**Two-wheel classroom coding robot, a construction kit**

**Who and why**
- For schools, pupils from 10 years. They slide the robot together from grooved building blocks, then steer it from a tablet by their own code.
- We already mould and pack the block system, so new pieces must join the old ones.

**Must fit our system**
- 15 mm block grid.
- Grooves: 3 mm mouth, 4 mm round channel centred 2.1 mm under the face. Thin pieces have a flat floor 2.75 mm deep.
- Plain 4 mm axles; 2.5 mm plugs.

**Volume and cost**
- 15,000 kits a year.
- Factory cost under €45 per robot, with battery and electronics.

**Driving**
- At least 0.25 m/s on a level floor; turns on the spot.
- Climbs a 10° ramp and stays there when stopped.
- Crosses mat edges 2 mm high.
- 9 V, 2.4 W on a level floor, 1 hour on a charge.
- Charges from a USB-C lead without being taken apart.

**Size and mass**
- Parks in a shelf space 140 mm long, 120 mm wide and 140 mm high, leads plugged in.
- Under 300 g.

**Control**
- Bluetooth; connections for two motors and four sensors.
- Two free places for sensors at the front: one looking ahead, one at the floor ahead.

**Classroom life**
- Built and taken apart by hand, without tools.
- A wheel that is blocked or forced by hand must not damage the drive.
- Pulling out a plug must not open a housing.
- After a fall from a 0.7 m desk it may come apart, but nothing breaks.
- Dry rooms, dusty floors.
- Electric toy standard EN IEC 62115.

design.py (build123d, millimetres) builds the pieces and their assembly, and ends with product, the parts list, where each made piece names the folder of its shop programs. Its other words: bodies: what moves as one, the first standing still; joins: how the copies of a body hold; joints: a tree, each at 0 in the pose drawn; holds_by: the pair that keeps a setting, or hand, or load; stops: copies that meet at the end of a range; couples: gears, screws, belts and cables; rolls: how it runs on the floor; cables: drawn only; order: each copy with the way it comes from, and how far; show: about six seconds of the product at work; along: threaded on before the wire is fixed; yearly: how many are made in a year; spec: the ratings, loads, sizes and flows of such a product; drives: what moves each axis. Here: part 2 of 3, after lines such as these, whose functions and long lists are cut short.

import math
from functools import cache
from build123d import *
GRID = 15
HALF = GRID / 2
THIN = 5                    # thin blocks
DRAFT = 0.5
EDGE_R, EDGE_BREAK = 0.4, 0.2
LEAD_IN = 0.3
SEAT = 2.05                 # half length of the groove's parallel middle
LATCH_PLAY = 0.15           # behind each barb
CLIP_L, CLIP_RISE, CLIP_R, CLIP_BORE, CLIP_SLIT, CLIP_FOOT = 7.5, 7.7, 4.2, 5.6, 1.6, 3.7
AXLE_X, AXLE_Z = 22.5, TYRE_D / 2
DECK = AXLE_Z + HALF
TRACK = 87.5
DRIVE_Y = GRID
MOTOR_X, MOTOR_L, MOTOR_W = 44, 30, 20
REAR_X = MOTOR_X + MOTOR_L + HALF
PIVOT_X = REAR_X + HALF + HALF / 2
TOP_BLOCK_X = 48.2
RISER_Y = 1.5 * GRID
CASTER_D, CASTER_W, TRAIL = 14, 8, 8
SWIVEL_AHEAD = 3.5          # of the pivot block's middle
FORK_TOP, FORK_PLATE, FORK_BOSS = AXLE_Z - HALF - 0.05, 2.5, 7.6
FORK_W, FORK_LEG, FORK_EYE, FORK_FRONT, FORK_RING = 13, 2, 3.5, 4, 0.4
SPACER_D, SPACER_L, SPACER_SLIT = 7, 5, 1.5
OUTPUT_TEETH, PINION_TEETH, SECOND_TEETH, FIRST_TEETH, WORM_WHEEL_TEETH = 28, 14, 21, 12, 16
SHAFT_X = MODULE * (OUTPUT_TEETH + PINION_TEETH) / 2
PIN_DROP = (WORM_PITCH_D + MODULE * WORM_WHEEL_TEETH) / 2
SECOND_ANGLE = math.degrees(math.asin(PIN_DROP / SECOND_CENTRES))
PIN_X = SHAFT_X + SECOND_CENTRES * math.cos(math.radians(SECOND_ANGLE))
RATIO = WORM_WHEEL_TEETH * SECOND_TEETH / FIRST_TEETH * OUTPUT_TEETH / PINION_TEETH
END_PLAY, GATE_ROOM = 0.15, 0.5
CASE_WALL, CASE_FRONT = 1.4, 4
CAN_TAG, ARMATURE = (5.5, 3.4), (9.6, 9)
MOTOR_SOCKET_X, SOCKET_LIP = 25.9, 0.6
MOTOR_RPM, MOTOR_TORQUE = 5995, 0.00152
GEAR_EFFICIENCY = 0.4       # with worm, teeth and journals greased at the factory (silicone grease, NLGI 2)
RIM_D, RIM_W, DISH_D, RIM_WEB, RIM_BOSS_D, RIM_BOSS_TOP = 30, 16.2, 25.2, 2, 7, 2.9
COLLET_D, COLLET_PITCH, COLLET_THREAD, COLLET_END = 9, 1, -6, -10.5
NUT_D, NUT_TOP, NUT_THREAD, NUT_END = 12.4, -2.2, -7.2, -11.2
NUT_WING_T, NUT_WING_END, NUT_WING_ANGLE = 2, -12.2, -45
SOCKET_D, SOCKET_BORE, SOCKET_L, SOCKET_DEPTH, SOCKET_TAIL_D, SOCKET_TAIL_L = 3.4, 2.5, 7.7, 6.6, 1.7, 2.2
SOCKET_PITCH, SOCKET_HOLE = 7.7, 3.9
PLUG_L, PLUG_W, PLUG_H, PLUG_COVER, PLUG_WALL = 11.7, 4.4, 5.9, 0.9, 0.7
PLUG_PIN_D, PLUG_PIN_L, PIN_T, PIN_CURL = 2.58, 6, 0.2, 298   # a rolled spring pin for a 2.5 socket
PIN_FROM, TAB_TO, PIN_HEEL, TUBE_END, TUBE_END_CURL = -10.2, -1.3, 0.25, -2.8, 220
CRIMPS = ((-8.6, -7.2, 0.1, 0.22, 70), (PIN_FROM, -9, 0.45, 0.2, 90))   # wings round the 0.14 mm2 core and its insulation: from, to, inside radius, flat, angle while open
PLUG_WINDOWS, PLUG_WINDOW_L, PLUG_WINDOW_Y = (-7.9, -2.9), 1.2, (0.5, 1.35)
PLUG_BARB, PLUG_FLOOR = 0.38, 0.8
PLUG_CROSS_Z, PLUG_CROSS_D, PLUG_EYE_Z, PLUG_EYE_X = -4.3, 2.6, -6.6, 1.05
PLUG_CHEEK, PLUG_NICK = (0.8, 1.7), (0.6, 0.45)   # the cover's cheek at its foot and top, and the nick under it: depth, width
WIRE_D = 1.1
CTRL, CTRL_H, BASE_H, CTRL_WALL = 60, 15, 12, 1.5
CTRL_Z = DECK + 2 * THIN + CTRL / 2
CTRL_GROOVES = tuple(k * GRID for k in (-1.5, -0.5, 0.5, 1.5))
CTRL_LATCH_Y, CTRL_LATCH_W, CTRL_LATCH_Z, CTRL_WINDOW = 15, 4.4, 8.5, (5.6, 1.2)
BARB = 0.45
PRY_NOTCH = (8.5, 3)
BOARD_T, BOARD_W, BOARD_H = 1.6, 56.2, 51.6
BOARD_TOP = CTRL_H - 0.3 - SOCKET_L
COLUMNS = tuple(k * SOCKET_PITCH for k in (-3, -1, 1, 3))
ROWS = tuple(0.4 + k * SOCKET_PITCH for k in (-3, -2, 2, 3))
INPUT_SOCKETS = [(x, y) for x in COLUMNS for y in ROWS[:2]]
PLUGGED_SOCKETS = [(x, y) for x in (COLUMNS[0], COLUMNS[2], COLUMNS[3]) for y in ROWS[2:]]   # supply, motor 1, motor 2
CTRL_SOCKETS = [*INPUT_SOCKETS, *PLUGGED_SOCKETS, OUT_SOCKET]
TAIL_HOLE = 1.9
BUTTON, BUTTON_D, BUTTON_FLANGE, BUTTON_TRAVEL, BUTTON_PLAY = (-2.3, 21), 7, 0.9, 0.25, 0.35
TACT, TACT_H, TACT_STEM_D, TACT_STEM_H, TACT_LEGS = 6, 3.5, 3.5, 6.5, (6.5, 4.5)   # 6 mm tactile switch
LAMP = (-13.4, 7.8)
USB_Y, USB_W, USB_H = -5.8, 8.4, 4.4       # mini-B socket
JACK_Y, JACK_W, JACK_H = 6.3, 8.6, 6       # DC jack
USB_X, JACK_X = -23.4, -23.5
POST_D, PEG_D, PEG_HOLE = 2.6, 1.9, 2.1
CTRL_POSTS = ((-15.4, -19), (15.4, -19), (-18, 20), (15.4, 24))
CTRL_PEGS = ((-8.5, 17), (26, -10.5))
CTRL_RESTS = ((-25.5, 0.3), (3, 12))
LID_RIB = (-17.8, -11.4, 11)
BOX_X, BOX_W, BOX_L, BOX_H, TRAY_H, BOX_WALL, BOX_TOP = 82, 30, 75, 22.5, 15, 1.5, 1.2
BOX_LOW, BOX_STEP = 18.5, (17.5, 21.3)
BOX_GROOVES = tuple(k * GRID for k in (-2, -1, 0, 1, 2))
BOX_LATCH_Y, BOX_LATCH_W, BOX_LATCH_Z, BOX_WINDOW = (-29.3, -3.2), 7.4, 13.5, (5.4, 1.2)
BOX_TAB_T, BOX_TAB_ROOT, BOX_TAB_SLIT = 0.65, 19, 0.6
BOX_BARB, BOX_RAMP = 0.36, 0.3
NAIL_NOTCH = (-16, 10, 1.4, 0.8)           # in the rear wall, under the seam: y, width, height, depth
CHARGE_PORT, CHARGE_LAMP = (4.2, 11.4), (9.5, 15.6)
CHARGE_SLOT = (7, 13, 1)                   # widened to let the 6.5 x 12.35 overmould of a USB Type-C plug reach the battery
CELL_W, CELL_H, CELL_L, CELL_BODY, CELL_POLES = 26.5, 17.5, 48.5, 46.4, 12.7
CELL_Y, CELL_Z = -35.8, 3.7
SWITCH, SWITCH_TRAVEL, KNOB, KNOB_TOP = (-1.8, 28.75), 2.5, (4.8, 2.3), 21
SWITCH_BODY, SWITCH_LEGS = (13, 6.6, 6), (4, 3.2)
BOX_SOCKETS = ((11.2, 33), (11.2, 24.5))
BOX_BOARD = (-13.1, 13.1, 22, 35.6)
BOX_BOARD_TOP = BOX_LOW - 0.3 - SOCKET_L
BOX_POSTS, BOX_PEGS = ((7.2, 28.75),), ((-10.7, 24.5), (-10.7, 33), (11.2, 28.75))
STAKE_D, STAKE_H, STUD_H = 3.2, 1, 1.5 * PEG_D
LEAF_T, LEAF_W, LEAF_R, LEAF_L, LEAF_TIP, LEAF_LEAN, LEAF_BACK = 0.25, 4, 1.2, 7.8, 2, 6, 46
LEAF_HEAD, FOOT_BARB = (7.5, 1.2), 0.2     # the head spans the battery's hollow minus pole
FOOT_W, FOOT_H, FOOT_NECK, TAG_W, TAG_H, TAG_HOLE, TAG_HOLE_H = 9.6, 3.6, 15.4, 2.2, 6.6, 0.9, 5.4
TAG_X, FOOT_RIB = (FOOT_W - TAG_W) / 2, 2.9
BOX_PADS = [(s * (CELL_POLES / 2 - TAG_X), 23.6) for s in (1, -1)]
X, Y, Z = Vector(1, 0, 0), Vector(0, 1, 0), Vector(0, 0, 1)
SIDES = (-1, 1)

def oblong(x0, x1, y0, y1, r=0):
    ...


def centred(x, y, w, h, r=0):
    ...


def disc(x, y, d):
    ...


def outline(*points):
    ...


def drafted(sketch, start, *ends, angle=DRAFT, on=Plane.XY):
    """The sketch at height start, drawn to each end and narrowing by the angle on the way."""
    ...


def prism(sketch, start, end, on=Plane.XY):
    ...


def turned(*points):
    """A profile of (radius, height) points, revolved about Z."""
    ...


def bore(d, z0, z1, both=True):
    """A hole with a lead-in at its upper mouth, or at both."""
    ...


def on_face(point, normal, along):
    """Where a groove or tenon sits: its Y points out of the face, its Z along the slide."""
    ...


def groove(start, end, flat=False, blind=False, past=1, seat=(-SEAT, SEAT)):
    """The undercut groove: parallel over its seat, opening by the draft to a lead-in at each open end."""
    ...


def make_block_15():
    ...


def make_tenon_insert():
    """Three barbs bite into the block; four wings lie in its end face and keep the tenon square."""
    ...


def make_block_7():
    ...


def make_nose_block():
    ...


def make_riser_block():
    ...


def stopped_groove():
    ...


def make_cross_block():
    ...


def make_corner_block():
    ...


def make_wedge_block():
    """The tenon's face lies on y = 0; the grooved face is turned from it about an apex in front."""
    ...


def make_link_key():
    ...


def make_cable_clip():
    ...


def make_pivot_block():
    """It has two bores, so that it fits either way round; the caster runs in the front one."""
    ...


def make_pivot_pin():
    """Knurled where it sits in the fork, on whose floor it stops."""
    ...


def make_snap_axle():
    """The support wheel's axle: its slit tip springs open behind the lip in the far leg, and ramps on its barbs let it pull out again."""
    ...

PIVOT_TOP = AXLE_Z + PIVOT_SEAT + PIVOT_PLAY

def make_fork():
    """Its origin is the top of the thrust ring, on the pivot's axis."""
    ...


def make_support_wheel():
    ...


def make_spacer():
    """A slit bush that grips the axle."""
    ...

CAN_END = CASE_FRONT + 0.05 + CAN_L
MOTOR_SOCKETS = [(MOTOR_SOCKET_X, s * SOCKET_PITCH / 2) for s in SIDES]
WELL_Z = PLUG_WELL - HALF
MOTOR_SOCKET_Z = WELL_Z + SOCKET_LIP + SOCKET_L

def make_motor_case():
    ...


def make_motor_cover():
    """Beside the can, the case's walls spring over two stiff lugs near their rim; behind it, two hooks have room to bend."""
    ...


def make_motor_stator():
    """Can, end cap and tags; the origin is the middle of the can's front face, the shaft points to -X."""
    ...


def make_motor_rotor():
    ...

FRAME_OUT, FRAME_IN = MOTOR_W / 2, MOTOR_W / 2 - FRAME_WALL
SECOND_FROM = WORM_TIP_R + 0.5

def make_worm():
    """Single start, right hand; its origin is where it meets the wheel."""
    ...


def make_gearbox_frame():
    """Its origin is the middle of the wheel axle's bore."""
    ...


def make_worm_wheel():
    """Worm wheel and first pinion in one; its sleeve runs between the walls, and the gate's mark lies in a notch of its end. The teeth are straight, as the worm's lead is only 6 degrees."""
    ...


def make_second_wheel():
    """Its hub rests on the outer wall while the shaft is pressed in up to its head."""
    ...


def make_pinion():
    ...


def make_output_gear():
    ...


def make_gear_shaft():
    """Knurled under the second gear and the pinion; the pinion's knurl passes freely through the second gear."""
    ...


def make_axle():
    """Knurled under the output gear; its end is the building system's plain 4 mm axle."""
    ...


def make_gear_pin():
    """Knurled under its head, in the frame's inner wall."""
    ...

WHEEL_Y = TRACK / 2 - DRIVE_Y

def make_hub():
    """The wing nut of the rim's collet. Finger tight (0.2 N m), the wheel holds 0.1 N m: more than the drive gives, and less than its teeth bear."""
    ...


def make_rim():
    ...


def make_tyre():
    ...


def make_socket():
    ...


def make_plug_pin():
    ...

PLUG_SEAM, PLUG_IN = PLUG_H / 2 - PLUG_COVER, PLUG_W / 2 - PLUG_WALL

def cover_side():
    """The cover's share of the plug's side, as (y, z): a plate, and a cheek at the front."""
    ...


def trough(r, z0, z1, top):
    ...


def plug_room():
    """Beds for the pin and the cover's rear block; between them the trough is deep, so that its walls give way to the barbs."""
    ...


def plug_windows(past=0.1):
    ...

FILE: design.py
def plug_nick():
    return prism(oblong(-PLUG_NICK[0], 0, -PLUG_CHEEK[0], PLUG_NICK[1] - PLUG_CHEEK[0]), -PLUG_W / 2, PLUG_W / 2, Plane.YZ)


@cache
def make_plug_body():
    with BuildPart() as p:
        add(drafted(oblong(-PLUG_W / 2, PLUG_W / 2, -PLUG_L, 0, 0.2), 0, PLUG_H / 2, -PLUG_SEAM, on=Plane.XZ))
        chamfer(p.edges().group_by(Axis.Y)[0], 0.15)
        add(prism(cover_side(), -PLUG_W, PLUG_W, Plane.YZ), mode=Mode.SUBTRACT)
        add(plug_room(), mode=Mode.SUBTRACT)
        add([plug_windows(), plug_windows().mirror(Plane.YZ)], mode=Mode.SUBTRACT)
        with BuildSketch(Plane.XZ):
            add(disc(0, PLUG_CROSS_Z, PLUG_CROSS_D))
        extrude(amount=PLUG_H / 2, mode=Mode.SUBTRACT)
        with BuildSketch(Plane.XZ.offset(PLUG_H / 2 - PLUG_FLOOR)):
            for s in SIDES:
                add(centred(s * PLUG_EYE_X, PLUG_EYE_Z, 0.7, 1))
        extrude(amount=PLUG_FLOOR, mode=Mode.SUBTRACT)
        add(prism(oblong(PLUG_SEAM - 0.2, PLUG_SEAM, -6.4, -4.4), -PLUG_W, PLUG_W, Plane.YZ), mode=Mode.SUBTRACT)  # pry slot
        add(plug_nick(), mode=Mode.SUBTRACT)
    return p.part


def cover_channel(past=0):
    """Room for the pin, and the wire's hole."""
    r, wire = PLUG_PIN_D / 2 + 0.05, WIRE_D / 2 + 0.3
    return turned((0, -PLUG_L), (wire, -PLUG_L), (wire, PIN_FROM - 0.1), (r, PIN_FROM - 0.1), (r, past), (0, past))


@cache
def make_plug_cover():
    r, low, catch = PLUG_IN - 0.03, PLUG_WINDOW_Y[0] + 0.05, PLUG_WINDOW_Y[1] - LATCH_PLAY
    with BuildPart() as p:
        add(prism(cover_side(), -PLUG_W / 2, PLUG_W / 2, Plane.YZ))
        chamfer(p.edges().group_by(Axis.Y)[-1], 0.15)
        add(Pos(0, -0.6) * trough(r, -PLUG_L, PIN_FROM - 0.1, PLUG_SEAM + 0.7))
        for z in PLUG_WINDOWS:  # saddles with a barb at each side
            side = [(r - 0.2, low), (r + PLUG_BARB, catch - 0.1), (r + PLUG_BARB, catch), (r, catch), (r, PLUG_SEAM + 0.1)]
            rear = z - PLUG_WINDOW_L / 2 + 0.1 if z < PLUG_CROSS_Z else PLUG_CROSS_Z + PLUG_CROSS_D / 2  # clear of the cross hole
            add(prism(outline(*side, *[(-x, y) for x, y in side[::-1]]), rear, z + PLUG_WINDOW_L / 2 - 0.05))
        add(cover_channel(), mode=Mode.SUBTRACT)
    return p.part


# ---------------------------------------------------------------- controller
CTRL_OUT, CTRL_IN = CTRL / 2, CTRL / 2 - CTRL_WALL
BOARD_Z = BOARD_TOP - BOARD_T
LID_IN = CTRL_H - CTRL_WALL
BASE_GROOVES = [on_face((x, s * CTRL_OUT, HALF), Y * s, Z) for s in SIDES for x in CTRL_GROOVES]
CTRL_LATCHES = [(s, t * CTRL_LATCH_Y) for s in SIDES for t in SIDES]
TACT_HOLES = [(BUTTON[0] + s * TACT_LEGS[0] / 2, BUTTON[1] + t * TACT_LEGS[1] / 2) for s in SIDES for t in SIDES]
PORT_PEGS = [(USB_X, USB_Y + s * 2.2) for s in SIDES] + [(JACK_X + dx, JACK_Y) for dx in (-3.15, 1.85)]


def board_rests(part_floor, top, rests, pegs):
    """Posts under a board; those in pegs reach through it."""
    with BuildPart() as p:
        with Locations(*rests, *pegs):
            add(drafted(disc(0, 0, POST_D + 0.2), part_floor - 0.1, top))
        with Locations(*pegs):
            add(turned((0, top), (PEG_D / 2, top), (PEG_D / 2, top + BOARD_T), (PEG_D / 2 - LEAD_IN, top + BOARD_T + 0.5), (0, top + BOARD_T + 0.5)))
    return p.part


def base_windows(side, past=0.1):
    with BuildPart() as p:
        for y in (-CTRL_LATCH_Y, CTRL_LATCH_Y):
            add(prism(centred(y, CTRL_LATCH_Z - CTRL_WINDOW[1] / 2, *CTRL_WINDOW), side * (CTRL_IN - 0.2), side * (CTRL_OUT + past), Plane.YZ))
    return p.part


def port_openings():
    with BuildPart() as p:
        for y, w, h in ((USB_Y, USB_W, USB_H), (JACK_Y, JACK_W, JACK_H)):
            top = BOARD_TOP + max(h, BASE_H - BOARD_TOP)
            side = outline((y - w / 2, BOARD_TOP - 0.2), (y + w / 2, BOARD_TOP - 0.2), (y + w / 2 + 0.3, BASE_H), (y - w / 2 - 0.3, BASE_H))
            add(prism(side, -CTRL_OUT - 1, 0.3 - CTRL_IN, Plane.YZ))
            if top > BASE_H:
                add(prism(oblong(y - w / 2 - 0.3, y + w / 2 + 0.3, BASE_H, top), -CTRL_OUT - 1, 0.3 - CTRL_IN, Plane.YZ))
    return p.part


@cache
def make_controller_base():
    with BuildPart() as p:
        add(drafted(centred(0, 0, CTRL, CTRL, EDGE_R), BASE_H, 0))
        chamfer(p.edges().group_by(Axis.Z)[0], EDGE_BREAK)
        add(drafted(centred(0, 0, 2 * CTRL_IN, 2 * CTRL_IN, 0.6), BASE_H, CTRL_WALL), mode=Mode.SUBTRACT)
        for s in SIDES:
            for x in CTRL_GROOVES:
                add(drafted(oblong(x - 3.3, x + 3.3, s * (CTRL_OUT - 4), s * (CTRL_IN + 0.5)), CTRL_WALL - 0.1, HALF + SEAT + 1.2))
            add(base_windows(s), mode=Mode.SUBTRACT)
        with Locations(*BASE_GROOVES):
            add(stopped_groove(), mode=Mode.SUBTRACT)
        add(board_rests(CTRL_WALL, BOARD_Z, CTRL_POSTS + CTRL_RESTS, CTRL_PEGS))
        add(port_openings(), mode=Mode.SUBTRACT)
    return p.part


LID_HOOK_X = CTRL_IN - 0.1
LID_CATCH_Z = CTRL_LATCH_Z - LATCH_PLAY


def latch_notch(side, y, low=BASE_H):
    """The gap in the lid's rim over a latch."""
    return drafted(oblong(side * LID_HOOK_X, side * (CTRL_OUT + 1), y - 3, y + 3), low, CTRL_H, angle=-DRAFT)


def pry_notch(side):
    return drafted(oblong(-PRY_NOTCH[0] / 2, PRY_NOTCH[0] / 2, side * (CTRL_OUT - PRY_NOTCH[1]), side * CTRL_OUT), BASE_H, CTRL_H, angle=-1)


@cache
def make_controller_lid():
    with BuildPart() as p:
        add(drafted(centred(0, 0, CTRL - 0.2, CTRL - 0.2, 1.5), BASE_H, CTRL_H, angle=1))
        fillet(p.edges().group_by(Axis.Z)[-1], 0.8)
        add(drafted(centred(0, 0, 2 * CTRL_IN, 2 * CTRL_IN, 0.6), BASE_H, LID_IN, angle=1), mode=Mode.SUBTRACT)
        for s in SIDES:
            add(prism(oblong(-PRY_NOTCH[0] / 2 - 1.2, PRY_NOTCH[0] / 2 + 1.2, s * (CTRL_OUT - PRY_NOTCH[1] - 1.2), s * (CTRL_IN + 0.2)), BASE_H, LID_IN + 0.1))
            add(pry_notch(s), mode=Mode.SUBTRACT)
            for x in (-GRID, GRID):  # lugs that centre the lid in the base
                add(drafted(oblong(x - 2.5, x + 2.5, s * (CTRL_IN - 1.3), s * (CTRL_IN - 0.05)), BASE_H, BASE_H - 1.5, angle=8))
                add(prism(oblong(x - 2.5, x + 2.5, s * (CTRL_IN - 1.3), s * (CTRL_IN + 0.2)), BASE_H, LID_IN + 0.1))
        out, tip = LID_HOOK_X, LID_CATCH_Z - 1.1
        hook = [(out - 1.1, LID_IN + 0.1), (out - 1, tip), (out - 0.1, tip), (out + BARB, LID_CATCH_Z - 0.15), (out + BARB, LID_CATCH_Z), (out, LID_CATCH_Z), (out, LID_IN + 0.1)]
        for s, y in CTRL_LATCHES:
            add(prism(outline(*[(s * x, z) for x, z in hook]), -y - CTRL_LATCH_W / 2, -y + CTRL_LATCH_W / 2, Plane.XZ))
            add(latch_notch(s, y), mode=Mode.SUBTRACT)
            add(latch_notch(s, y, LID_CATCH_Z), mode=Mode.SUBTRACT)
        with Locations(*CTRL_POSTS):
            add(drafted(disc(0, 0, POST_D), LID_IN + 0.1, BOARD_TOP))
        add(drafted(disc(*LAMP, 2.6), LID_IN + 0.1, BOARD_TOP + 2))  # light pipe
        add(turned((0.8, CTRL_H), (0.8, CTRL_H - 0.3), (1.4, CTRL_H - 0.3), (1.4, CTRL_H)).moved(Pos(*LAMP)), mode=Mode.SUBTRACT)
        add(drafted(oblong(LID_RIB[0] - 0.5, LID_RIB[0] + 0.5, *LID_RIB[1:]), LID_IN + 0.1, LID_IN - 1.2))
        r = SOCKET_HOLE / 2
        with Locations(*CTRL_SOCKETS):
            add(turned((0, LID_IN), (r + LEAD_IN, LID_IN), (r, LID_IN + LEAD_IN), (r, CTRL_H - LEAD_IN), (r + LEAD_IN, CTRL_H), (0, CTRL_H)), mode=Mode.SUBTRACT)
        add(Pos(*BUTTON) * bore(BUTTON_D + 0.6, LID_IN, CTRL_H), mode=Mode.SUBTRACT)
        add(port_openings(), mode=Mode.SUBTRACT)
    return p.part


@cache
def make_button():
    """It rides on the switch's stem; its flange, clear of the lid at rest, keeps it in."""
    r, stem, foot, top = BUTTON_D / 2, TACT_STEM_D / 2 + 0.05, BOARD_TOP + TACT_H + 1, BOARD_TOP + TACT_STEM_H
    flange = LID_IN - BUTTON_PLAY
    with BuildPart() as p:
        add(turned((0, top), (stem, top), (stem, foot + LEAD_IN), (stem + LEAD_IN, foot), (r - 0.1, foot), (r, flange - 1), (r + BUTTON_FLANGE, flange - 1),
                   (r + BUTTON_FLANGE, flange), (r, flange), (r - 0.05, CTRL_H + 0.2), (0, CTRL_H + 0.2)))
        fillet(p.edges().group_by(Axis.Z)[-1], 0.5)
    return p.part


@cache
def make_push_switch():
    with BuildPart() as p:
        add(prism(centred(0, 0, TACT, TACT), 0, TACT_H))
        with GridLocations(*TACT_LEGS, 2, 2):
            add(prism(centred(0, 0, 0.6, 0.7), -2.6, 1.5))
        add(prism(disc(0, 0, TACT_STEM_D + 0.1), 2 - BUTTON_TRAVEL, TACT_H), mode=Mode.SUBTRACT)
    return p.part


@cache
def make_push_stem():
    with BuildPart() as p:
        add(prism(disc(0, 0, TACT_STEM_D), 2, TACT_STEM_H))
        chamfer(p.edges().group_by(Axis.Z)[-1], EDGE_BREAK)
    return p.part


@cache
def make_controller_board():
    with BuildPart() as p:
        with BuildSketch():
            RectangleRounded(BOARD_W, BOARD_H, 1)
            for places, d in ((CTRL_SOCKETS, TAIL_HOLE), (CTRL_PEGS, PEG_HOLE), (TACT_HOLES, 1.1), (PORT_PEGS, 1)):
                with Locations(*places):
                    Circle(d / 2, mode=Mode.SUBTRACT)
        extrude(amount=BOARD_T)
    return p.part


# ---------------------------------------------------------------- battery box; the origin is the middle of its underside
BOX_OUT, BOX_IN = BOX_W / 2, BOX_W / 2 - BOX_WALL
BOX_TAB_X, BOX_TAB_W = BOX_OUT - BOX_TAB_T, BOX_WINDOW[0] - 0.3
BOX_CATCH_Z = BOX_LATCH_Z - BOX_RAMP
POLE_Y, POLE_Z = CELL_Y + CELL_L, CELL_Z + CELL_H / 2
LEAF_Y = POLE_Y + 2 * LEAF_R + LEAF_T + LEAF_L * math.sin(math.radians(LEAF_LEAN))   # the foot stands so that the crest lies on the pole
TRAY_GROOVES = [on_face((0, y, 0), -Z, X) for y in BOX_GROOVES]
SWITCH_HOLES = [(SWITCH[0] + k * SWITCH_LEGS[0], SWITCH[1] + s * SWITCH_LEGS[1] / 2) for s in SIDES for k in (-1, 0, 1)]


def tray_groove(past=1):
    return groove(-BOX_OUT, BOX_OUT, flat=True, past=past, seat=(-3, 3))


def tray_windows(side, past=0.1):
    with BuildPart() as p:
        for y in BOX_LATCH_Y:
            add(prism(centred(y, BOX_LATCH_Z - BOX_WINDOW[1] / 2, *BOX_WINDOW), side * (BOX_TAB_X - 0.1), side * (BOX_OUT + past), Plane.YZ))
    return p.part


def charge_slot(past=0.1):
    with BuildPart() as p:
        with BuildSketch(Plane.YZ.offset(-BOX_OUT - past)):
            with Locations(CHARGE_PORT):
                RectangleRounded(*CHARGE_SLOT)
        extrude(amount=past + BOX_WALL + 0.3)
    return p.part


def nail_notch():
    y, w, h, depth = NAIL_NOTCH
    return prism(oblong(BOX_OUT - depth, BOX_OUT + 0.1, y - w / 2, y + w / 2), TRAY_H - h, TRAY_H)


def peg_end(d, h):
    """What stands of a peg over the switch board."""
    r, top = d / 2, BOX_BOARD_TOP + h
    return turned((0, BOX_BOARD_TOP), (r, BOX_BOARD_TOP), (r, top - LEAD_IN), (r - LEAD_IN, top), (0, top))


def battery_tray(staked):
    """Its three pegs are staked hot over the switch board, so that the tray, not the lid, holds the sockets when a plug is pulled."""
    with BuildPart() as p:
        add(drafted(centred(0, 0, BOX_W, BOX_L, EDGE_R), TRAY_H, 0))
        chamfer(p.edges().group_by(Axis.Z)[0], EDGE_BREAK)
        add(drafted(centred(0, 0, 2 * BOX_IN, BOX_L - 2 * BOX_WALL, 0.5), TRAY_H, BOX_WALL), mode=Mode.SUBTRACT)
        for y in BOX_GROOVES:  # ridges over the grooves carry the battery
            add(drafted(centred(0, y, 2 * BOX_IN + 0.6, 6.4), BOX_WALL - 0.1, CELL_Z))
        with Locations(*TRAY_GROOVES):
            add(tray_groove(), mode=Mode.SUBTRACT)
        for s in SIDES:
            for y in BOX_LATCH_Y:
                add(drafted(oblong(s * (BOX_IN - 1), s * (BOX_TAB_X + 0.05), y - BOX_WINDOW[0] / 2 - 0.1, y + BOX_WINDOW[0] / 2 + 0.1), TRAY_H, BOX_LATCH_Z - 1.8), mode=Mode.SUBTRACT)
            add(tray_windows(s), mode=Mode.SUBTRACT)
            stop = CELL_Y + CELL_BODY + 0.2  # a rib before the battery's shoulder
            add(drafted(oblong(s * (BOX_IN - 1.8), s * (BOX_IN + 0.3), stop, stop + 1.6), BOX_WALL - 0.1, TRAY_H - 3))
            with Locations((s * CELL_POLES / 2, LEAF_Y)):  # the contact's foot stands between staggered ribs
                add(prism(oblong(-1.5, 1.5, LEAF_T - 0.03, 1.6), CELL_Z - 0.1, CELL_Z + FOOT_RIB))
                for t in SIDES:
                    add(prism(oblong(t * (FOOT_W / 2 - 2), t * (FOOT_W / 2 + 1.6), -1.4, 0), CELL_Z - 0.1, CELL_Z + FOOT_RIB))
                    add(prism(oblong(t * FOOT_W / 2, t * (FOOT_W / 2 + 1.6), -1.4, 1.6), CELL_Z - 0.1, CELL_Z + FOOT_RIB))
        add(board_rests(BOX_WALL, BOX_BOARD_TOP - BOARD_T, BOX_POSTS, BOX_PEGS))
        with Locations(*BOX_PEGS):
            add(peg_end(STAKE_D, STAKE_H) if staked else peg_end(PEG_D, STUD_H))
        with Locations(TRAY_GROOVES[-1]):
            add(tray_groove(), mode=Mode.SUBTRACT)
        add(charge_slot(), mode=Mode.SUBTRACT)
        add(nail_notch(), mode=Mode.SUBTRACT)
    return p.part


@cache
def make_battery_tray():
    return battery_tray(staked=True)


def lid_recess(side, y):
    """The lid's wall is thinned over each latch."""
    w = BOX_LATCH_W / 2
    plan = outline((side * BOX_TAB_X, y - w), (side * BOX_TAB_X, y + w), (side * (BOX_OUT + 0.8), y + w + 1.4), (side * (BOX_OUT + 0.8), y - w - 1.4))
    return drafted(plan, TRAY_H, BOX_H + 0.1, angle=-DRAFT)


def tab_room(side, y):
    """The hollow behind a tab, into which it springs clear of the battery, and the slits beside it."""
    inner, w = BOX_TAB_X - BOX_TAB_T, BOX_TAB_W / 2
    with BuildPart() as p:
        add(drafted(oblong(side * (BOX_IN - 1), side * inner, y - w - BOX_TAB_SLIT, y + w + BOX_TAB_SLIT), TRAY_H, BOX_H - BOX_TOP))
        slit = outline((side * (BOX_IN - 1), TRAY_H), (side * (BOX_TAB_X + 0.25), TRAY_H), (side * BOX_TAB_X, BOX_TAB_ROOT), (side * (BOX_IN - 1), BOX_TAB_ROOT))
        for t in SIDES:
            add(prism(slit, -y + t * w, -y + t * (w + BOX_TAB_SLIT), Plane.XZ))
    return p.part


def lid_step(less=0):
    """What is taken off the lid over its low end."""
    a, b = BOX_STEP[0] - 0.4 * less, BOX_STEP[1] - 0.4 * less
    return prism(outline((a, BOX_H + 1), (a, BOX_H - less), (b, BOX_LOW - less), (BOX_L, BOX_LOW - less), (BOX_L, BOX_H + 1)), -BOX_W, BOX_W, Plane.YZ)


def lamp_arch():
    with BuildPart() as p:
        with BuildSketch(Plane.YZ.offset(-BOX_OUT)):
            add(disc(*CHARGE_LAMP, 1.6))
            add(oblong(CHARGE_LAMP[0] - 0.8, CHARGE_LAMP[0] + 0.8, TRAY_H - 1, CHARGE_LAMP[1]))
        extrude(amount=BOX_WALL + 0.1)
    return p.part


@cache
def make_battery_lid():
    with BuildPart() as room:
        add(drafted(centred(0, 0, 2 * BOX_IN, BOX_L - 2 * BOX_WALL, 0.5), TRAY_H, BOX_H - BOX_TOP))
        add(lid_step(BOX_TOP), mode=Mode.SUBTRACT)
    with BuildPart() as p:
        add(drafted(centred(0, 0, BOX_W, BOX_L, EDGE_R), TRAY_H, BOX_H))
        add(lid_step(), mode=Mode.SUBTRACT)
        chamfer([e for e in p.edges() if e.bounding_box().min.Z > BOX_LOW - 0.01 and e.bounding_box().size.X < 2 * BOX_IN or abs(e.center().Y) > BOX_L / 2 - 0.2 and e.center().Z > BOX_LOW - 0.01 and e.bounding_box().size.Z < 0.01], EDGE_BREAK)
        add(room.part, mode=Mode.SUBTRACT)
        inner, tip, barb = BOX_TAB_X - BOX_TAB_T, BOX_LATCH_Z - BOX_WINDOW[1] + 0.05, BOX_TAB_X + BOX_BARB
        tab = [(inner, TRAY_H), (inner + 0.03, tip), (BOX_TAB_X - 0.05, tip), (barb, BOX_CATCH_Z - 0.1), (barb, BOX_CATCH_Z), (BOX_TAB_X, BOX_LATCH_Z), (BOX_TAB_X, TRAY_H)]
        for s in SIDES:
            for y in BOX_LATCH_Y:
                add([lid_recess(s, y), tab_room(s, y)], mode=Mode.SUBTRACT)
                add(prism(outline(*[(s * x, z) for x, z in tab]), -y - BOX_TAB_W / 2, -y + BOX_TAB_W / 2, Plane.XZ))
        add(drafted(oblong(-6, 6, BOX_L / 2 - BOX_WALL - 1.2, BOX_L / 2 - BOX_WALL - 0.03), BOX_LOW - 1, TRAY_H - 1.5))  # centring lug
        add(prism(oblong(-6, 6, BOX_L / 2 - BOX_WALL - 0.5, BOX_L / 2 - BOX_WALL + 0.2), TRAY_H, BOX_LOW - 1))
        with Locations(*BOX_POSTS):
            add(drafted(disc(0, 0, POST_D), BOX_LOW - 1, BOX_BOARD_TOP))
        add(prism(centred(*SWITCH, KNOB[0] + 2 * SWITCH_TRAVEL + 1, KNOB[1] + 0.6), BOX_LOW - BOX_TOP, BOX_LOW), mode=Mode.SUBTRACT)
        with Locations(*BOX_SOCKETS):
            add(bore(SOCKET_HOLE, BOX_LOW - BOX_TOP, BOX_LOW), mode=Mode.SUBTRACT)
        add(charge_slot(), mode=Mode.SUBTRACT)
        add(lamp_arch(), mode=Mode.SUBTRACT)
    return p.part


def foot_outline():
    """Half of the contact's foot, with its barb and solder tag, up to the leaf."""
    edge, tag = FOOT_W / 2, FOOT_W / 2 - TAG_W
    return [(edge - LEAD_IN, 0), (edge + FOOT_BARB, 1.6), (edge, 1.7), (edge, TAG_H), (tag, TAG_H), (tag, FOOT_H), (LEAF_W / 2, FOOT_H)]


@cache
def make_battery_contact():
    """Its origin is the lower front edge of the foot; the leaf hangs from a bow toward -Y, so that a battery pushed down sweeps it aside."""
    mid = LEAF_R + LEAF_T / 2
    with BuildPart() as p:
        with BuildSketch(Plane.YZ):
            with BuildLine():
                neck = Line((LEAF_T / 2, 0), (LEAF_T / 2, FOOT_NECK))
                bow = JernArc(neck @ 1, neck % 1, mid, 180 - LEAF_LEAN)
                leaf = Line(bow @ 1, bow @ 1 + (bow % 1) * (LEAF_L - LEAF_HEAD[1]))
            trace(line_width=LEAF_T)
        extrude(amount=LEAF_W / 2, both=True)
        with BuildSketch(Plane.YZ):
            with BuildLine():
                head = Line(leaf @ 1, leaf @ 1 + (leaf % 1) * LEAF_HEAD[1])
                crest = JernArc(head @ 1, head % 1, mid, LEAF_BACK)
                Line(crest @ 1, crest @ 1 + (crest % 1) * LEAF_TIP)
            trace(line_width=LEAF_T)
        extrude(amount=LEAF_HEAD[0] / 2, both=True)
        with BuildSketch(Plane.XZ):
            add(outline(*foot_outline(), *[(-x, z) for x, z in foot_outline()[::-1]]))
            with GridLocations(2 * TAG_X, 0, 2, 1), Locations((0, TAG_HOLE_H)):
                Circle(TAG_HOLE / 2, mode=Mode.SUBTRACT)
        extrude(amount=LEAF_T, dir=Y)
    return p.part


def port_section(grow=0):
    """USB-C receptacle, upright."""
    with BuildSketch() as sk:
        with Locations(CHARGE_PORT):
            SlotOverall(8.94 + 2 * grow, 3.16 + 2 * grow, rotation=90)
    return sk.sketch


def port_shell():
    """With the flange by which it sits in the battery's case."""
    with BuildPart() as p:
        add(prism(port_section(), -CELL_W / 2, 7 - CELL_W / 2, Plane.YZ))
        add(prism(port_section(0.6), 6.3 - CELL_W / 2, 7 - CELL_W / 2, Plane.YZ))
    return p.part


@cache
def make_battery():
    with BuildPart() as p:
        add(prism(centred(0, POLE_Z, CELL_W, CELL_H, 2), -CELL_Y, -CELL_Y - CELL_BODY, Plane.XZ))
        for x, d in ((CELL_POLES / 2, 5.8), (-CELL_POLES / 2, 8)):
            add(prism(disc(x, POLE_Z, d), -CELL_Y - CELL_BODY, -POLE_Y, Plane.XZ))
        add(port_shell(), mode=Mode.SUBTRACT)
    return p.part


@cache
def make_charging_socket():
    with BuildPart() as p:
        add(port_shell())
        add(prism(port_section(-0.3), -CELL_W / 2, 6.3 - CELL_W / 2, Plane.YZ), mode=Mode.SUBTRACT)
        add(prism(centred(*CHARGE_PORT, 0.7, 6.7), 1.8 - CELL_W / 2, 6.4 - CELL_W / 2, Plane.YZ))
    return p.part


@cache
def make_slide_switch():
    with BuildPart() as p:
        add(prism(centred(0, 0, *SWITCH_BODY[:2]), 0, SWITCH_BODY[2]))
        with GridLocations(*SWITCH_LEGS, 3, 2):
            add(prism(centred(0, 0, 0.7, 0.4), -2.8, 0))
        add(prism(centred(0, 0, KNOB[0] + 2 * SWITCH_TRAVEL, KNOB[1] + 0.1), 2, SWITCH_BODY[2]), mode=Mode.SUBTRACT)
    return p.part


@cache
def make_switch_knob():
    with BuildPart() as p:
        add(prism(centred(0, 0, *KNOB), 2, KNOB_TOP - BOX_BOARD_TOP))
        chamfer(p.edges().group_by(Axis.Z)[-1], EDGE_BREAK)
    return p.part


@cache
def make_switch_board():
    with BuildPart() as p:
        with BuildSketch():
            add(oblong(*BOX_BOARD, 1))
            for places, d in ((BOX_SOCKETS, TAIL_HOLE), (BOX_PEGS, PEG_HOLE), (SWITCH_HOLES, 1), (BOX_PADS, 0.8)):
                with Locations(*places):
                    Circle(d / 2, mode=Mode.SUBTRACT)
        extrude(amount=BOARD_T)
    return p.part


# ---------------------------------------------------------------- places
def at(point, z=Z, x=X):
    return Location(Plane(point, x, z))


def along_x(x, y, z):
    return at((x, y, z), X, Y)


def outward(side, x, y, z, tooth=0):
    """On a cross shaft of one side, Z outward; y counts from that drive's middle, tooth from the rear upward."""
    return at((x, side * (DRIVE_Y + y), z), Y * side, X.rotate(Axis.Y, -tooth))


BLOCKS = [along_x(HALF, 0, AXLE_Z), *[along_x(REAR_X, s * DRIVE_Y, AXLE_Z) for s in SIDES]]
MOTORS = [Location((MOTOR_X, s * DRIVE_Y, AXLE_Z)) for s in SIDES]
CAN = Location((CASE_FRONT + 0.05, 0, 0))
WORM_X, SHAFT_AT, PIN_Z = AXLE_X + PIN_X, AXLE_X + SHAFT_X, AXLE_Z - PIN_DROP
FIRST_GAP = 90 + 1.5 * 360 / FIRST_TEETH
SECOND_TOOTH = -SECOND_ANGLE - (FIRST_GAP - 180 + SECOND_ANGLE) * FIRST_TEETH / SECOND_TEETH
SWIVEL_X = PIVOT_X - SWIVEL_AHEAD
CASTER_X = SWIVEL_X + TRAIL
CONTROLLER = at((CTRL_H, 0, CTRL_Z), -X, -Y)
BOX = Location((BOX_X, 0, DECK))
CLIP_Y = (-HALF, -RISER_Y)
CONTROLLER_PLUGS = [at((0, -x, CTRL_Z + y), X, Z if k == 1 else Y) for k, (x, y) in enumerate(PLUGGED_SOCKETS)]   # the green supply plug lies on its side
BOX_PLUGS = [at((BOX_X + x, y, DECK + BOX_LOW), -Z, Y) for x, y in BOX_SOCKETS]
MOTOR_PLUGS = [motor * at((x, y, WELL_Z)) for motor in MOTORS for x, y in MOTOR_SOCKETS]
PLUGS = CONTROLLER_PLUGS + BOX_PLUGS + MOTOR_PLUGS   # red and green in turn
SOCKETS = [
    *[CONTROLLER * Location((x, y, BOARD_TOP)) for x, y in CTRL_SOCKETS],
    *[BOX * Location((x, y, BOX_BOARD_TOP)) for x, y in BOX_SOCKETS],
    *[motor * at((x, y, MOTOR_SOCKET_Z), -Z) for motor in MOTORS for x, y in MOTOR_SOCKETS],
]

if __name__ == "__main__":
    assembly = Compound(children=[
        *[place * make_block_15() for place in BLOCKS],  # Block 15
        *[place * Location((0, 0, HALF), (0, 0, 45)) * make_tenon_insert() for place in BLOCKS],  # Tenon insert
        Location((HALF, -GRID, AXLE_Z)) * make_corner_block(),  # Corner block-1
        Location((HALF, GRID, AXLE_Z), (0, 0, -90)) * make_corner_block(),  # Corner block-2
        at((-THIN / 2, 0, AXLE_Z), Y, -Z) * make_nose_block(),  # Nose block-1
        at((HALF, 0, AXLE_Z - HALF), -Y) * make_wedge_block(),  # Wedge block-1
        *[along_x(HALF, s * GRID, DECK + THIN / 2) * make_cross_block() for s in SIDES],  # Cross block
        *[at((HALF, s * RISER_Y, DECK + 1.5 * THIN), -Y) * make_riser_block() for s in SIDES],  # Riser block
        *[at((PIVOT_X, s * DRIVE_Y, AXLE_Z), Z, Y) * make_block_7() for s in SIDES],  # Half block
        at((TOP_BLOCK_X, -DRIVE_Y, DECK + HALF / 2), X, -Y) * make_block_7(),  # Half block-3
        *[Location((PIVOT_X, s * HALF, AXLE_Z)) * make_link_key() for s in SIDES],  # Link key
        *[along_x(REAR_X, s * DRIVE_Y, DECK) * make_link_key() for s in SIDES],  # Link key
        Location((PIVOT_X, 0, AXLE_Z)) * make_pivot_block(),  # Pivot block-1

        Location((SWIVEL_X, 0, FORK_TOP)) * make_fork(),  # Caster fork-1
        at((SWIVEL_X, 0, PIVOT_TOP), -Z) * make_pivot_pin(),  # Pivot pin-1
        at((CASTER_X, -FORK_W / 2 - SPACER_L, CASTER_D / 2), -Y) * make_snap_axle(),  # Snap axle-1
        at((CASTER_X, -(FORK_W + SPACER_L) / 2, CASTER_D / 2), -Y) * make_spacer(),  # Spacer bush-1
        at((CASTER_X, 0, CASTER_D / 2), -Y) * make_support_wheel(),  # Support wheel-1
        *[motor * make_motor_case() for motor in MOTORS],  # Motor case
        *[motor * make_motor_cover() for motor in MOTORS],  # Motor cover
        *[motor * CAN * make_motor_stator() for motor in MOTORS],  # Motor stator
        *[motor * CAN * make_motor_rotor() for motor in MOTORS],  # Motor rotor
        *[at((WORM_X, s * DRIVE_Y, AXLE_Z), X, -Z) * make_worm() for s in SIDES],  # Worm
        *[Location((AXLE_X, s * DRIVE_Y, AXLE_Z)) * make_gearbox_frame() for s in SIDES],  # Gearbox frame
        *[outward(s, WORM_X, -FRAME_OUT, PIN_Z) * make_gear_pin() for s in SIDES],  # Gear pin
        *[outward(s, WORM_X, 0, PIN_Z, 90) * make_worm_wheel() for s in SIDES],  # Worm wheel
        *[outward(s, SHAFT_AT, -FRAME_OUT - END_PLAY, AXLE_Z) * make_gear_shaft() for s in SIDES],  # Gear shaft
        *[outward(s, SHAFT_AT, SECOND_FROM, AXLE_Z, SECOND_TOOTH) * make_second_wheel() for s in SIDES],  # Second gear
        *[outward(s, SHAFT_AT, FRAME_OUT + END_PLAY, AXLE_Z, 180 / PINION_TEETH) * make_pinion() for s in SIDES],  # Pinion
        *[outward(s, AXLE_X, -FRAME_OUT - END_PLAY, AXLE_Z) * make_axle() for s in SIDES],  # Axle
        *[outward(s, AXLE_X, FRAME_OUT + END_PLAY, AXLE_Z) * make_output_gear() for s in SIDES],  # Output gear
        *[outward(s, AXLE_X, WHEEL_Y, AXLE_Z, NUT_WING_ANGLE) * make_hub() for s in SIDES],  # Hub
        *[outward(s, AXLE_X, WHEEL_Y, AXLE_Z) * make_rim() for s in SIDES],  # Rim
        *[at((AXLE_X, s * TRACK / 2, AXLE_Z), -Y) * make_tyre() for s in SIDES],  # Tyre
        CONTROLLER * make_controller_base(),  # Controller base-1
        CONTROLLER * Location((0, 0, BOARD_Z)) * make_controller_board(),  # Controller board-1
        CONTROLLER * Location((*BUTTON, BOARD_TOP)) * make_push_switch(),  # Push switch-1
        CONTROLLER * Location((*BUTTON, BOARD_TOP)) * make_push_stem(),  # Push switch stem-1
        CONTROLLER * Location(BUTTON) * make_button(),  # Button-1
        CONTROLLER * make_controller_lid(),  # Controller lid-1
        *[along_x(HALF, y, CTRL_Z + CTRL / 2) * make_cable_clip() for y in CLIP_Y],  # Cable clip
        BOX * make_battery_tray(),  # Battery tray-1
        BOX * make_battery_lid(),  # Battery lid-1
        BOX * make_battery(),  # Battery-1
        BOX * make_charging_socket(),  # Battery USB socket-1
        *[BOX * Location((s * CELL_POLES / 2, LEAF_Y, CELL_Z)) * make_battery_contact() for s in (1, -1)],  # Battery contact
        BOX * Location((0, 0, BOX_BOARD_TOP - BOARD_T)) * make_switch_board(),  # Switch board-1
        BOX * Location((*SWITCH, BOX_BOARD_TOP)) * make_slide_switch(),  # Slide switch-1
        BOX * Location((*SWITCH, BOX_BOARD_TOP)) * make_switch_knob(),  # Switch knob-1
        *[place * make_socket() for place in SOCKETS],  # Socket
        *[place * make_plug_pin() for place in PLUGS],  # Plug pin
        *[place * make_plug_body() for place in PLUGS[::2]],  # Red plug body
        *[place * make_plug_cover() for place in PLUGS[::2]],  # Red plug cover
        *[place * make_plug_body() for place in PLUGS[1::2]],  # Green plug body
        *[place * make_plug_cover() for place in PLUGS[1::2]],  # Green plug cover
    ])

# ---------------------------------------------------------------- product
RED, GREEN, BLUE, BLACK = "#dc2a18 plastic", "#2f9a35 plastic", "#0a74d8 plastic", "#2b2b2d plastic"
GREY, NATURAL = "#777a80 plastic", "#ecebe4 plastic"
MOTOR = "DC motor size 030, 9 V 0.265 A, 1.52 mN m at 5995 rpm, with knurled 2 mm shaft, varistor, suppression capacitor and PTC thermal cut-out"
BATTERY = "lithium-ion battery 6LR61, 9 V 0.34 Ah, with protection, thermistor and USB-C charger"
PUSH_SWITCH = "tactile push switch 6 x 6 x 6.5, 12 V 50 mA, with return spring"
SLIDE_SWITCH = "slide switch DPDT on-off-on with detents, 30 V 1 A"
DRIVES = (("left", 1, -1), ("right", 2, 1))
FORWARD_TURN = [0, -1, 0]
UP, DOWN, FRONT, REAR = [0, 0, 1], [0, 0, -1], [-1, 0, 0], [1, 0, 0]
FIRST_BOX_SOCKET = len(CTRL_SOCKETS) + 1
FIRST_MOTOR_SOCKET = FIRST_BOX_SOCKET + len(BOX_SOCKETS)
PLUG_SOCKETS = [*range(len(INPUT_SOCKETS) + 1, len(CTRL_SOCKETS)), *range(FIRST_BOX_SOCKET, len(SOCKETS) + 1)]


def made(folder, material, finish, **more):
    return {"folder": folder, "material": material, "finish": finish, **more}


def collet_thread(male, start, end):
    return {"male": male, "d": COLLET_D, "pitch": COLLET_PITCH, "from": [0, 0, start], "to": [0, 0, end]}


def put(copies, way=None, travel=25, **more):
    step = {"put": [copies] if isinstance(copies, str) else list(copies), **more}
    return {**step, "from": list(way), "travel": travel} if way else step


def group(name, *steps):
    return {"group": name, "steps": list(steps)}


def sockets(first, count):
    return [f"Socket-{first + k}" for k in range(count)]


def plug_parts(k):
    colour = ("Red", "Green")[k % 2]
    return f"{colour} plug body-{k // 2 + 1}", f"Plug pin-{k + 1}", f"{colour} plug cover-{k // 2 + 1}"


def plug_steps(k):
    body, pin, cover = plug_parts(k)
    place = Plane(PLUGS[k])
    return [group(f"plug {k + 1}", put(body), put(pin, place.y_dir, 8), put(cover, place.y_dir, 8)), put(f"@plug {k + 1}", -place.z_dir, 8)]


def drive_steps(name, n, side):
    out, inner = [0, side, 0], [0, -side, 0]
    return [
        group(f"{name} can", put([f"Motor stator-{n}", f"Motor rotor-{n}"]), put(f"Worm-{n}", FRONT, 12)),
        group(f"{name} motor cover", put(f"Motor cover-{n}"), put(sockets(FIRST_MOTOR_SOCKET + 2 * n - 2, 2), UP, 12), put(f"@{name} can", UP, 12)),
        group(f"{name} gearbox", put(f"Gearbox frame-{n}"), put(f"Worm wheel-{n}", DOWN, 12), put(f"Gear pin-{n}", inner), put(f"Second gear-{n}", UP, 15),
              put(f"Gear shaft-{n}", inner, 30), put(f"Pinion-{n}", out, 8), put(f"Axle-{n}", inner, 42), put(f"Output gear-{n}", out, 22)),
        group(f"{name} rear block", put(f"Block 15-{n + 1}"), put(f"Tenon insert-{n + 1}", REAR, 10)),
        group(f"{name} drive", put(f"Motor case-{n}"), put(f"@{name} motor cover", DOWN, 18), put(f"@{name} gearbox", DOWN, 20),
              put(f"@{name} rear block", out, 22), put(f"Link key-{n + 2}", REAR, 18), put(f"Half block-{n}", DOWN, 18), put(f"Link key-{n}", DOWN, 18)),
        group(f"{name} wheel", put(f"Rim-{n}"), put(f"Tyre-{n}", out, 22), put(f"Hub-{n}", inner, 12)),
    ]


def drive_joints(name, n, side):
    y = side * DRIVE_Y
    hinge = lambda part, point, axis: {"name": f"{name} {part}", "type": "hinge", "on": "chassis", "moves": f"{name} {part}", "at": point, "axis": axis}
    return [hinge("wheel", [AXLE_X, y, AXLE_Z], FORWARD_TURN), hinge("gear shaft", [SHAFT_AT, y, AXLE_Z], FORWARD_TURN),
            hinge("worm wheel", [WORM_X, y, PIN_Z], FORWARD_TURN), hinge("motor", [MOTOR_X + GRID, y, AXLE_Z], REAR)]


def drive_couples(name, n, side):
    return [
        {"follows": f"{name} gear shaft", "drive": f"{name} wheel", "ratio": -OUTPUT_TEETH / PINION_TEETH, "between": [f"Pinion-{n}", f"Output gear-{n}"]},
        {"follows": f"{name} worm wheel", "drive": f"{name} gear shaft", "ratio": -SECOND_TEETH / FIRST_TEETH, "between": [f"Worm wheel-{n}", f"Second gear-{n}"]},
        {"follows": f"{name} motor", "drive": f"{name} worm wheel", "ratio": WORM_WHEEL_TEETH, "between": [f"Worm-{n}", f"Worm wheel-{n}"]},
    ]


def drive_joins(name, n, side):
    pressed = [("Worm", "Motor rotor"), ("Gear pin", "Gearbox frame"), ("Second gear", "Gear shaft"), ("Pinion", "Gear shaft"), ("Output gear", "Axle"),
               ("Motor stator", "Motor case"), ("Tyre", "Rim"), ("Gearbox frame", "Motor case"), ("Corner block", "Gearbox frame"), ("Corner block", "Cross block"),
               ("Riser block", "Cross block"), ("Link key", "Half block")]
    keyed = [(f"Corner block-{n}", "Block 15-1"), (f"Motor case-{n}", f"Block 15-{n + 1}"), (f"Tenon insert-{n + 1}", f"Half block-{n}"), (f"Link key-{n}", "Pivot block-1"),
             (f"Link key-{n + 2}", f"Block 15-{n + 1}"), (f"Link key-{n + 2}", "Battery tray-1"), (f"Riser block-{n}", "Controller base-1"), (f"Cable clip-{n}", "Controller base-1"),
             *[(socket, f"Motor cover-{n}") for socket in sockets(FIRST_MOTOR_SOCKET + 2 * n - 2, 2)]]
    return [*[[f"{a}-{n}", f"{b}-{n}", "press"] for a, b in pressed], *[[a, b, "press"] for a, b in keyed], [f"Motor cover-{n}", f"Motor case-{n}", "snap"],
            [f"Rim-{n}", f"Axle-{n}", "clamp"]]


def wire(d, finish, *stations):
    """A core through points, each with its direction; a sharp turn is laid on an arc."""
    given = [(Vector(point), Vector(way).normalized()) for point, way in stations]
    path = given[:1]
    for (a, into), (b, out) in zip(given, given[1:]):
        turn = into.get_angle(out)
        if turn > 75:
            rise = (b - a).length / 2 * math.tan(math.radians(turn / 4))
            path.append(((a + b) / 2 + (into - out).normalized() * rise, (b - a).normalized()))
        path.append((b, out))
    return {"d": d, "finish": finish, "through": [["chassis", list(point), list(way)] for point, way in path]}


def in_plug(k, way):
    """Where a core leaves (way = 1) or enters (-1) a plug: from the crimp to just behind the cover."""
    place = Plane(PLUGS[k])
    return [(place.from_local_coords((0, y, z)), -place.z_dir * way) for y, z in ((WIRE_D / 2 + PIN_T - PLUG_PIN_D / 2, CRIMPS[1][1]), (-0.2, -PLUG_L))][::way]


CLIP_Z = CTRL_Z + CTRL / 2 + CLIP_RISE
BEND = 4.2
LEAD_COLOURS = (RED, GREEN)


def supply_core(c):
    """c: 0 the red core, 1 the green. From the controller through the inner clip to the battery box."""
    y, z, end = -COLUMNS[0], CTRL_Z + ROWS[2 + c], Plane(BOX_PLUGS[c]).origin
    up = (0.5 - c) * WIRE_D
    lift = ((-PLUG_L - BEND, y - 0.45 * BEND, z + 0.9 * BEND), (0, -0.5, 1)) if c == 0 else ((-PLUG_L - BEND, y - 0.9 * BEND, z + 0.42 * BEND), (0, -1, 0.45))
    return wire(WIRE_D, LEAD_COLOURS[c], *in_plug(c, 1), lift, ((-6.5, 8.5, 109 + up), (0.55, -0.75, 0.42)), ((HALF - 4, CLIP_Y[0] + 1.6, CLIP_Z + 0.2 + up), (1, -0.3, 0.15)),
                ((HALF + 4, CLIP_Y[0] + 1.2, CLIP_Z + 0.6 + up), X), ((38, 0, 105.3 + up), (0.82, 0.3, -0.5)), ((68, 13, 87.2 + up), (0.82, 0.36, -0.46)),
                ((end.X - 6, end.Y - 3.5, end.Z + PLUG_L + 8), (0.75, 0.45, -0.5)), *in_plug(6 + c, -1))


def motor_core(m, c):
    """m: 0 for motor 1 on the right, 1 for motor 2 on the left. Through a clip, down behind the controller, over the gears and between the motor cases."""
    side, k = (1, -1)[m], 10 - 2 * m + c
    y, z, end = CLIP_Y[m] - 1.1 + c * WIRE_D, CTRL_Z + ROWS[2 + c], Plane(MOTOR_PLUGS[k - 8]).origin
    gap, low = side * 1.6 + (c - 0.5) * WIRE_D, end.Z - PLUG_L - BEND
    start = Plane(CONTROLLER_PLUGS[2 + 2 * m + c]).origin.Y
    return wire(WIRE_D, LEAD_COLOURS[c], *in_plug(2 + 2 * m + c, 1), ((-PLUG_L - BEND, start + c * WIRE_D - 0.55, z + BEND), Z), ((-13.5, y + 0.3, 111), (0.4, 0, 1)),
                ((-3, y, CLIP_Z - 0.4), X), ((HALF + 4, y, CLIP_Z - 0.4), X), ((17, y, 108.5), -Z), ((24, (y + gap) / 2, 72), (0.35, (gap - y) / 40, -1)),
                ((MOTOR_X - 7, gap, DECK + 6), (0.4, 0, -1)), ((MOTOR_X + 1, gap, AXLE_Z - HALF), (0.45, 0, -1)), ((end.X - BEND, end.Y, low), X), *in_plug(k, -1))


def motor_tail(motor, s):
    """A slack loop from the can's tag round to the rear side of its socket's tail."""
    tag, tail, y = CAN_END + 1, MOTOR_SOCKET_Z + SOCKET_TAIL_L / 2, SOCKET_PITCH / 2
    stations = (((tag, s * (CAN_TAG[0] - 0.2), CAN_TAG[1]), (0, -s, 0)), ((tag, s * 2.5, CAN_TAG[1]), (0, -s, 0)), ((tag + 1.9, s * 0.6, tail - 0.8), (1, 0, 0.35)),
                ((tag + 3.6, s * 2.3, tail), (0, s, 0)), ((MOTOR_SOCKET_X + SOCKET_TAIL_D / 2 + 0.1, s * y, tail), (-0.5, s, 0)))
    return wire(0.5, LEAD_COLOURS[s > 0], *[((motor * Location(point)).position, way) for point, way in stations])


def contact_tail(c):
    x, y = BOX_PADS[c]
    return wire(0.5, LEAD_COLOURS[c], ((BOX_X + x, LEAF_Y + LEAF_T, DECK + CELL_Z + TAG_HOLE_H), (0, 1, -0.4)), ((BOX_X + x, y - 1.9, DECK + BOX_BOARD_TOP - BOARD_T - 2), Y),
                ((BOX_X + x, y, DECK + BOX_BOARD_TOP - BOARD_T), Z))


product = {
    "name": "Two-wheel coding robot, construction toy",
    "yearly": 15000,
    "pieces": {
        "Block 15": made("block_15", "PA6", BLACK),
        "Tenon insert": made("tenon_insert", "acetal (POM)", BLACK),
        "Corner block": made("corner_block", "PA6", RED),
        "Nose block": made("nose_block", "PA6", RED),
        "Wedge block": made("wedge_block", "PA6", RED),
        "Cross block": made("cross_block", "PA6", RED),
        "Riser block": made("riser_block", "PA6", RED),
        "Half block": made("half_block", "PA6", RED),
        "Link key": made("link_key", "acetal (POM)", RED),
        "Cable clip": made("cable_clip", "PA6", RED),
        "Pivot block": made("pivot_block", "PA6", RED),
        "Caster fork": made("caster_fork", "PA6", RED),
        "Pivot pin": made("pivot_pin", "cold-heading steel C10C", "nickel"),
        "Snap axle": made("snap_axle", "acetal (POM)", RED),
        "Spacer bush": made("spacer_bush", "PA6", RED),
        "Support wheel": made("support_wheel", "PA6", BLACK),
        "Motor case": made("motor_case", "PA6", BLACK),
        "Motor cover": made("motor_cover", "PA6", BLACK),
        "Motor stator": {"bought": MOTOR, "finish": "zinc steel", "material": "steel", "grams": 7.5},
        "Motor rotor": {"bought": MOTOR, "finish": "steel", "material": "steel", "grams": 3.5},
        "Worm": made("worm", "brass C360", "brass"),
        "Gearbox frame": made("gearbox_frame", "PA6", BLACK),
        "Gear pin": made("gear_pin", "cold-heading steel C10C", "nickel"),
        "Worm wheel": made("worm_wheel", "acetal (POM)", NATURAL),
        "Gear shaft": made("gear_shaft", "cold-heading steel C10C", "nickel"),
        "Second gear": made("second_gear", "PA6", NATURAL),
        "Pinion": made("pinion", "acetal (POM)", BLACK),
        "Axle": made("axle", "cold-heading steel C10C", "nickel"),
        "Output gear": made("output_gear", "PA6", BLACK),
        "Hub": made("hub", "acetal (POM)", RED, threads=[collet_thread(False, NUT_TOP, NUT_THREAD)]),
        "Rim": made("rim", "ABS", GREY, threads=[collet_thread(True, COLLET_THREAD, -RIM_WEB / 2)]),
        "Tyre": made("tyre", "TPE", "#38383a rubber"),
        "Controller base": made("controller_base", "ABS", BLACK),
        "Controller board": made("controller_board", "FR4", "#2a5f80 plastic"),
        "Push switch": {"bought": PUSH_SWITCH, "finish": BLACK, "material": "PA6", "grams": 0.25},
        "Push switch stem": {"bought": PUSH_SWITCH, "finish": BLACK, "material": "PA6", "grams": 0.05},
        "Button": made("button", "PC", "clear"),
        "Controller lid": made("controller_lid", "PC", "clear"),
        "Battery tray": made("battery_tray", "PA6", BLUE, set=True),
        "Battery lid": made("battery_lid", "PA6", BLUE),
        "Battery": {"bought": BATTERY, "finish": BLUE, "material": "ABS", "grams": 27},
        "Battery USB socket": {"bought": BATTERY, "finish": "stainless steel", "material": "stainless steel 304", "grams": 0.5},
        "Battery contact": made("battery_contact", "stainless spring steel 301", "nickel", flexible=True),
        "Switch board": made("switch_board", "FR4", "green plastic"),
        "Slide switch": {"bought": SLIDE_SWITCH, "finish": "zinc steel", "material": "steel", "grams": 1.2},
        "Switch knob": {"bought": SLIDE_SWITCH, "finish": BLACK, "material": "acetal (POM)", "grams": 0.2},
        "Socket": made("socket", "brass C260", "nickel"),
        "Plug pin": made("plug_pin", "phosphor bronze", "nickel", set=True),
        "Red plug body": made("plug_body", "PA6", RED),
        "Red plug cover": made("plug_cover", "PA6", RED),
        "Green plug body": made("plug_body", "PA6", GREEN),
        "Green plug cover": made("plug_cover", "PA6", GREEN),
    },
    "bodies": {
        "chassis": [],
        **{f"{name} {body}": [f"{piece}-{n}" for piece in pieces] for name, n, side in DRIVES for body, pieces in (
            ("wheel", ("Axle", "Output gear", "Hub", "Rim", "Tyre")), ("gear shaft", ("Gear shaft", "Second gear", "Pinion")),
            ("worm wheel", ("Worm wheel",)), ("motor", ("Motor rotor", "Worm")))},
        "caster": ["Caster fork-1", "Pivot pin-1", "Snap axle-1", "Spacer bush-1"],
        "support wheel": ["Support wheel-1"],
        "button": ["Button-1", "Push switch stem-1"],   # the cap only lies on the stem
        "switch": ["Switch knob-1"],
    },
    "joins": [
        *[join for drive in DRIVES for join in drive_joins(*drive)],
        *[[f"Tenon insert-{n}", f"Block 15-{n}", "press"] for n in (1, 2, 3)],
        ["Nose block-1", "Block 15-1", "press"], ["Wedge block-1", "Block 15-1", "press"], ["Half block-3", "Motor case-1", "press"],
        ["Pivot pin-1", "Caster fork-1", "press"], ["Snap axle-1", "Caster fork-1", "snap"], ["Spacer bush-1", "Snap axle-1", "press"],
        ["Controller lid-1", "Controller base-1", "snap"], ["Push switch-1", "Controller board-1", "solder"],
        *[[socket, "Controller board-1", "solder"] for socket in sockets(1, len(CTRL_SOCKETS))],
        ["Battery lid-1", "Battery tray-1", "snap"], ["Battery tray-1", "Switch board-1", "stake"], ["Slide switch-1", "Switch board-1", "solder"],
        *[[socket, "Switch board-1", "solder"] for socket in sockets(FIRST_BOX_SOCKET, 2)],
        *[[f"Battery contact-{n}", "Battery tray-1", "press"] for n in (1, 2)],
        *[[plug_parts(k)[1], f"Socket-{n}", "press"] for k, n in enumerate(PLUG_SOCKETS)],
        *[[plug_parts(k)[2], plug_parts(k)[0], "snap"] for k in range(len(PLUGS))],
    ],
    "joints": [
        *[joint for drive in DRIVES for joint in drive_joints(*drive)],
        {"name": "swivel", "type": "hinge", "on": "chassis", "moves": "caster", "at": [SWIVEL_X, 0, AXLE_Z], "axis": UP},
        {"name": "support wheel", "type": "hinge", "on": "caster", "moves": "support wheel", "at": [CASTER_X, 0, CASTER_D / 2], "axis": FORWARD_TURN},
        {"name": "button", "type": "slide", "on": "chassis", "moves": "button", "at": [THIN, -BUTTON[0], CTRL_Z + BUTTON[1]], "axis": REAR, "range": [0, BUTTON_TRAVEL]},
        {"name": "switch", "type": "slide", "on": "chassis", "moves": "switch", "at": [BOX_X + SWITCH[0], SWITCH[1], DECK + BOX_BOARD_TOP + 4], "axis": REAR,
         "range": [-SWITCH_TRAVEL, SWITCH_TRAVEL], "holds_by": ["Switch knob-1", "Slide switch-1"]},
    ],
    "stops": [   # the button's outer stop lies inside its switch
        {"joint": "button", "at": BUTTON_TRAVEL, "between": ["Push switch stem-1", "Push switch-1"]},
        *[{"joint": "switch", "at": s * SWITCH_TRAVEL, "between": ["Switch knob-1", "Slide switch-1"]} for s in SIDES],
    ],
    "couples": [couple for drive in DRIVES for couple in drive_couples(*drive)],
    # rated: the motor's rated torque through the gears; peak: twice that, stalled with 9 V at the motor; speed: with 9 V at the motor
    "drives": [{"joint": f"{name} wheel", "by": [f"Motor stator-{n}", f"Motor rotor-{n}"], "rated": round(MOTOR_TORQUE * RATIO * GEAR_EFFICIENCY, 3),
                "peak": round(2 * MOTOR_TORQUE * RATIO * GEAR_EFFICIENCY, 2), "speed": round(6 * MOTOR_RPM / RATIO)} for name, n, side in DRIVES],
    "rolls": {"along": FRONT, "wheels": [["left wheel", "Tyre-1"], ["right wheel", "Tyre-2"], ["support wheel", "Support wheel-1"]]},
    # Rails. Battery 9 V, 0.34 Ah, 1 A at most: contacts, 0.75 A resettable fuse, centre-off slide switch (the cut-off), supply lead, controller.
    # The DC jack has a 0.75 A resettable fuse of its own; all that lies behind it bears a 12 V adapter.
    # 9 V behind the reverse-polarity diodes: DRV8848 with two bridges, each limited to 0.47 A, and the 9 V out socket for sensors, fused at 0.1 A.
    # 3.3 V, 50 mA, from the regulator: microcontroller, Bluetooth module, lamp, button and the four inputs, 0 to 10 V or 0 to 5 kOhm (no sensor is plugged in).
    # Bridge A feeds the left motor and bridge B the right, 0.265 A each, by a twin lead of 0.14 mm2. There are no brakes or encoders.
    # The battery gives 0.68 A at rated torque, and 0.97 A with both motors stalled (0.41 A each in 19 Ohm, behind fuse, diode, bridge and shunt).
    # The microcontroller reads each shunt, and opens a bridge that has carried over 0.35 A for a second.
    "cables": [
        *[supply_core(c) for c in (0, 1)],
        *[motor_core(m, c) for m in (0, 1) for c in (0, 1)],
        *[motor_tail(motor, s) for motor in MOTORS for s in SIDES],
        *[contact_tail(c) for c in (0, 1)],
    ],
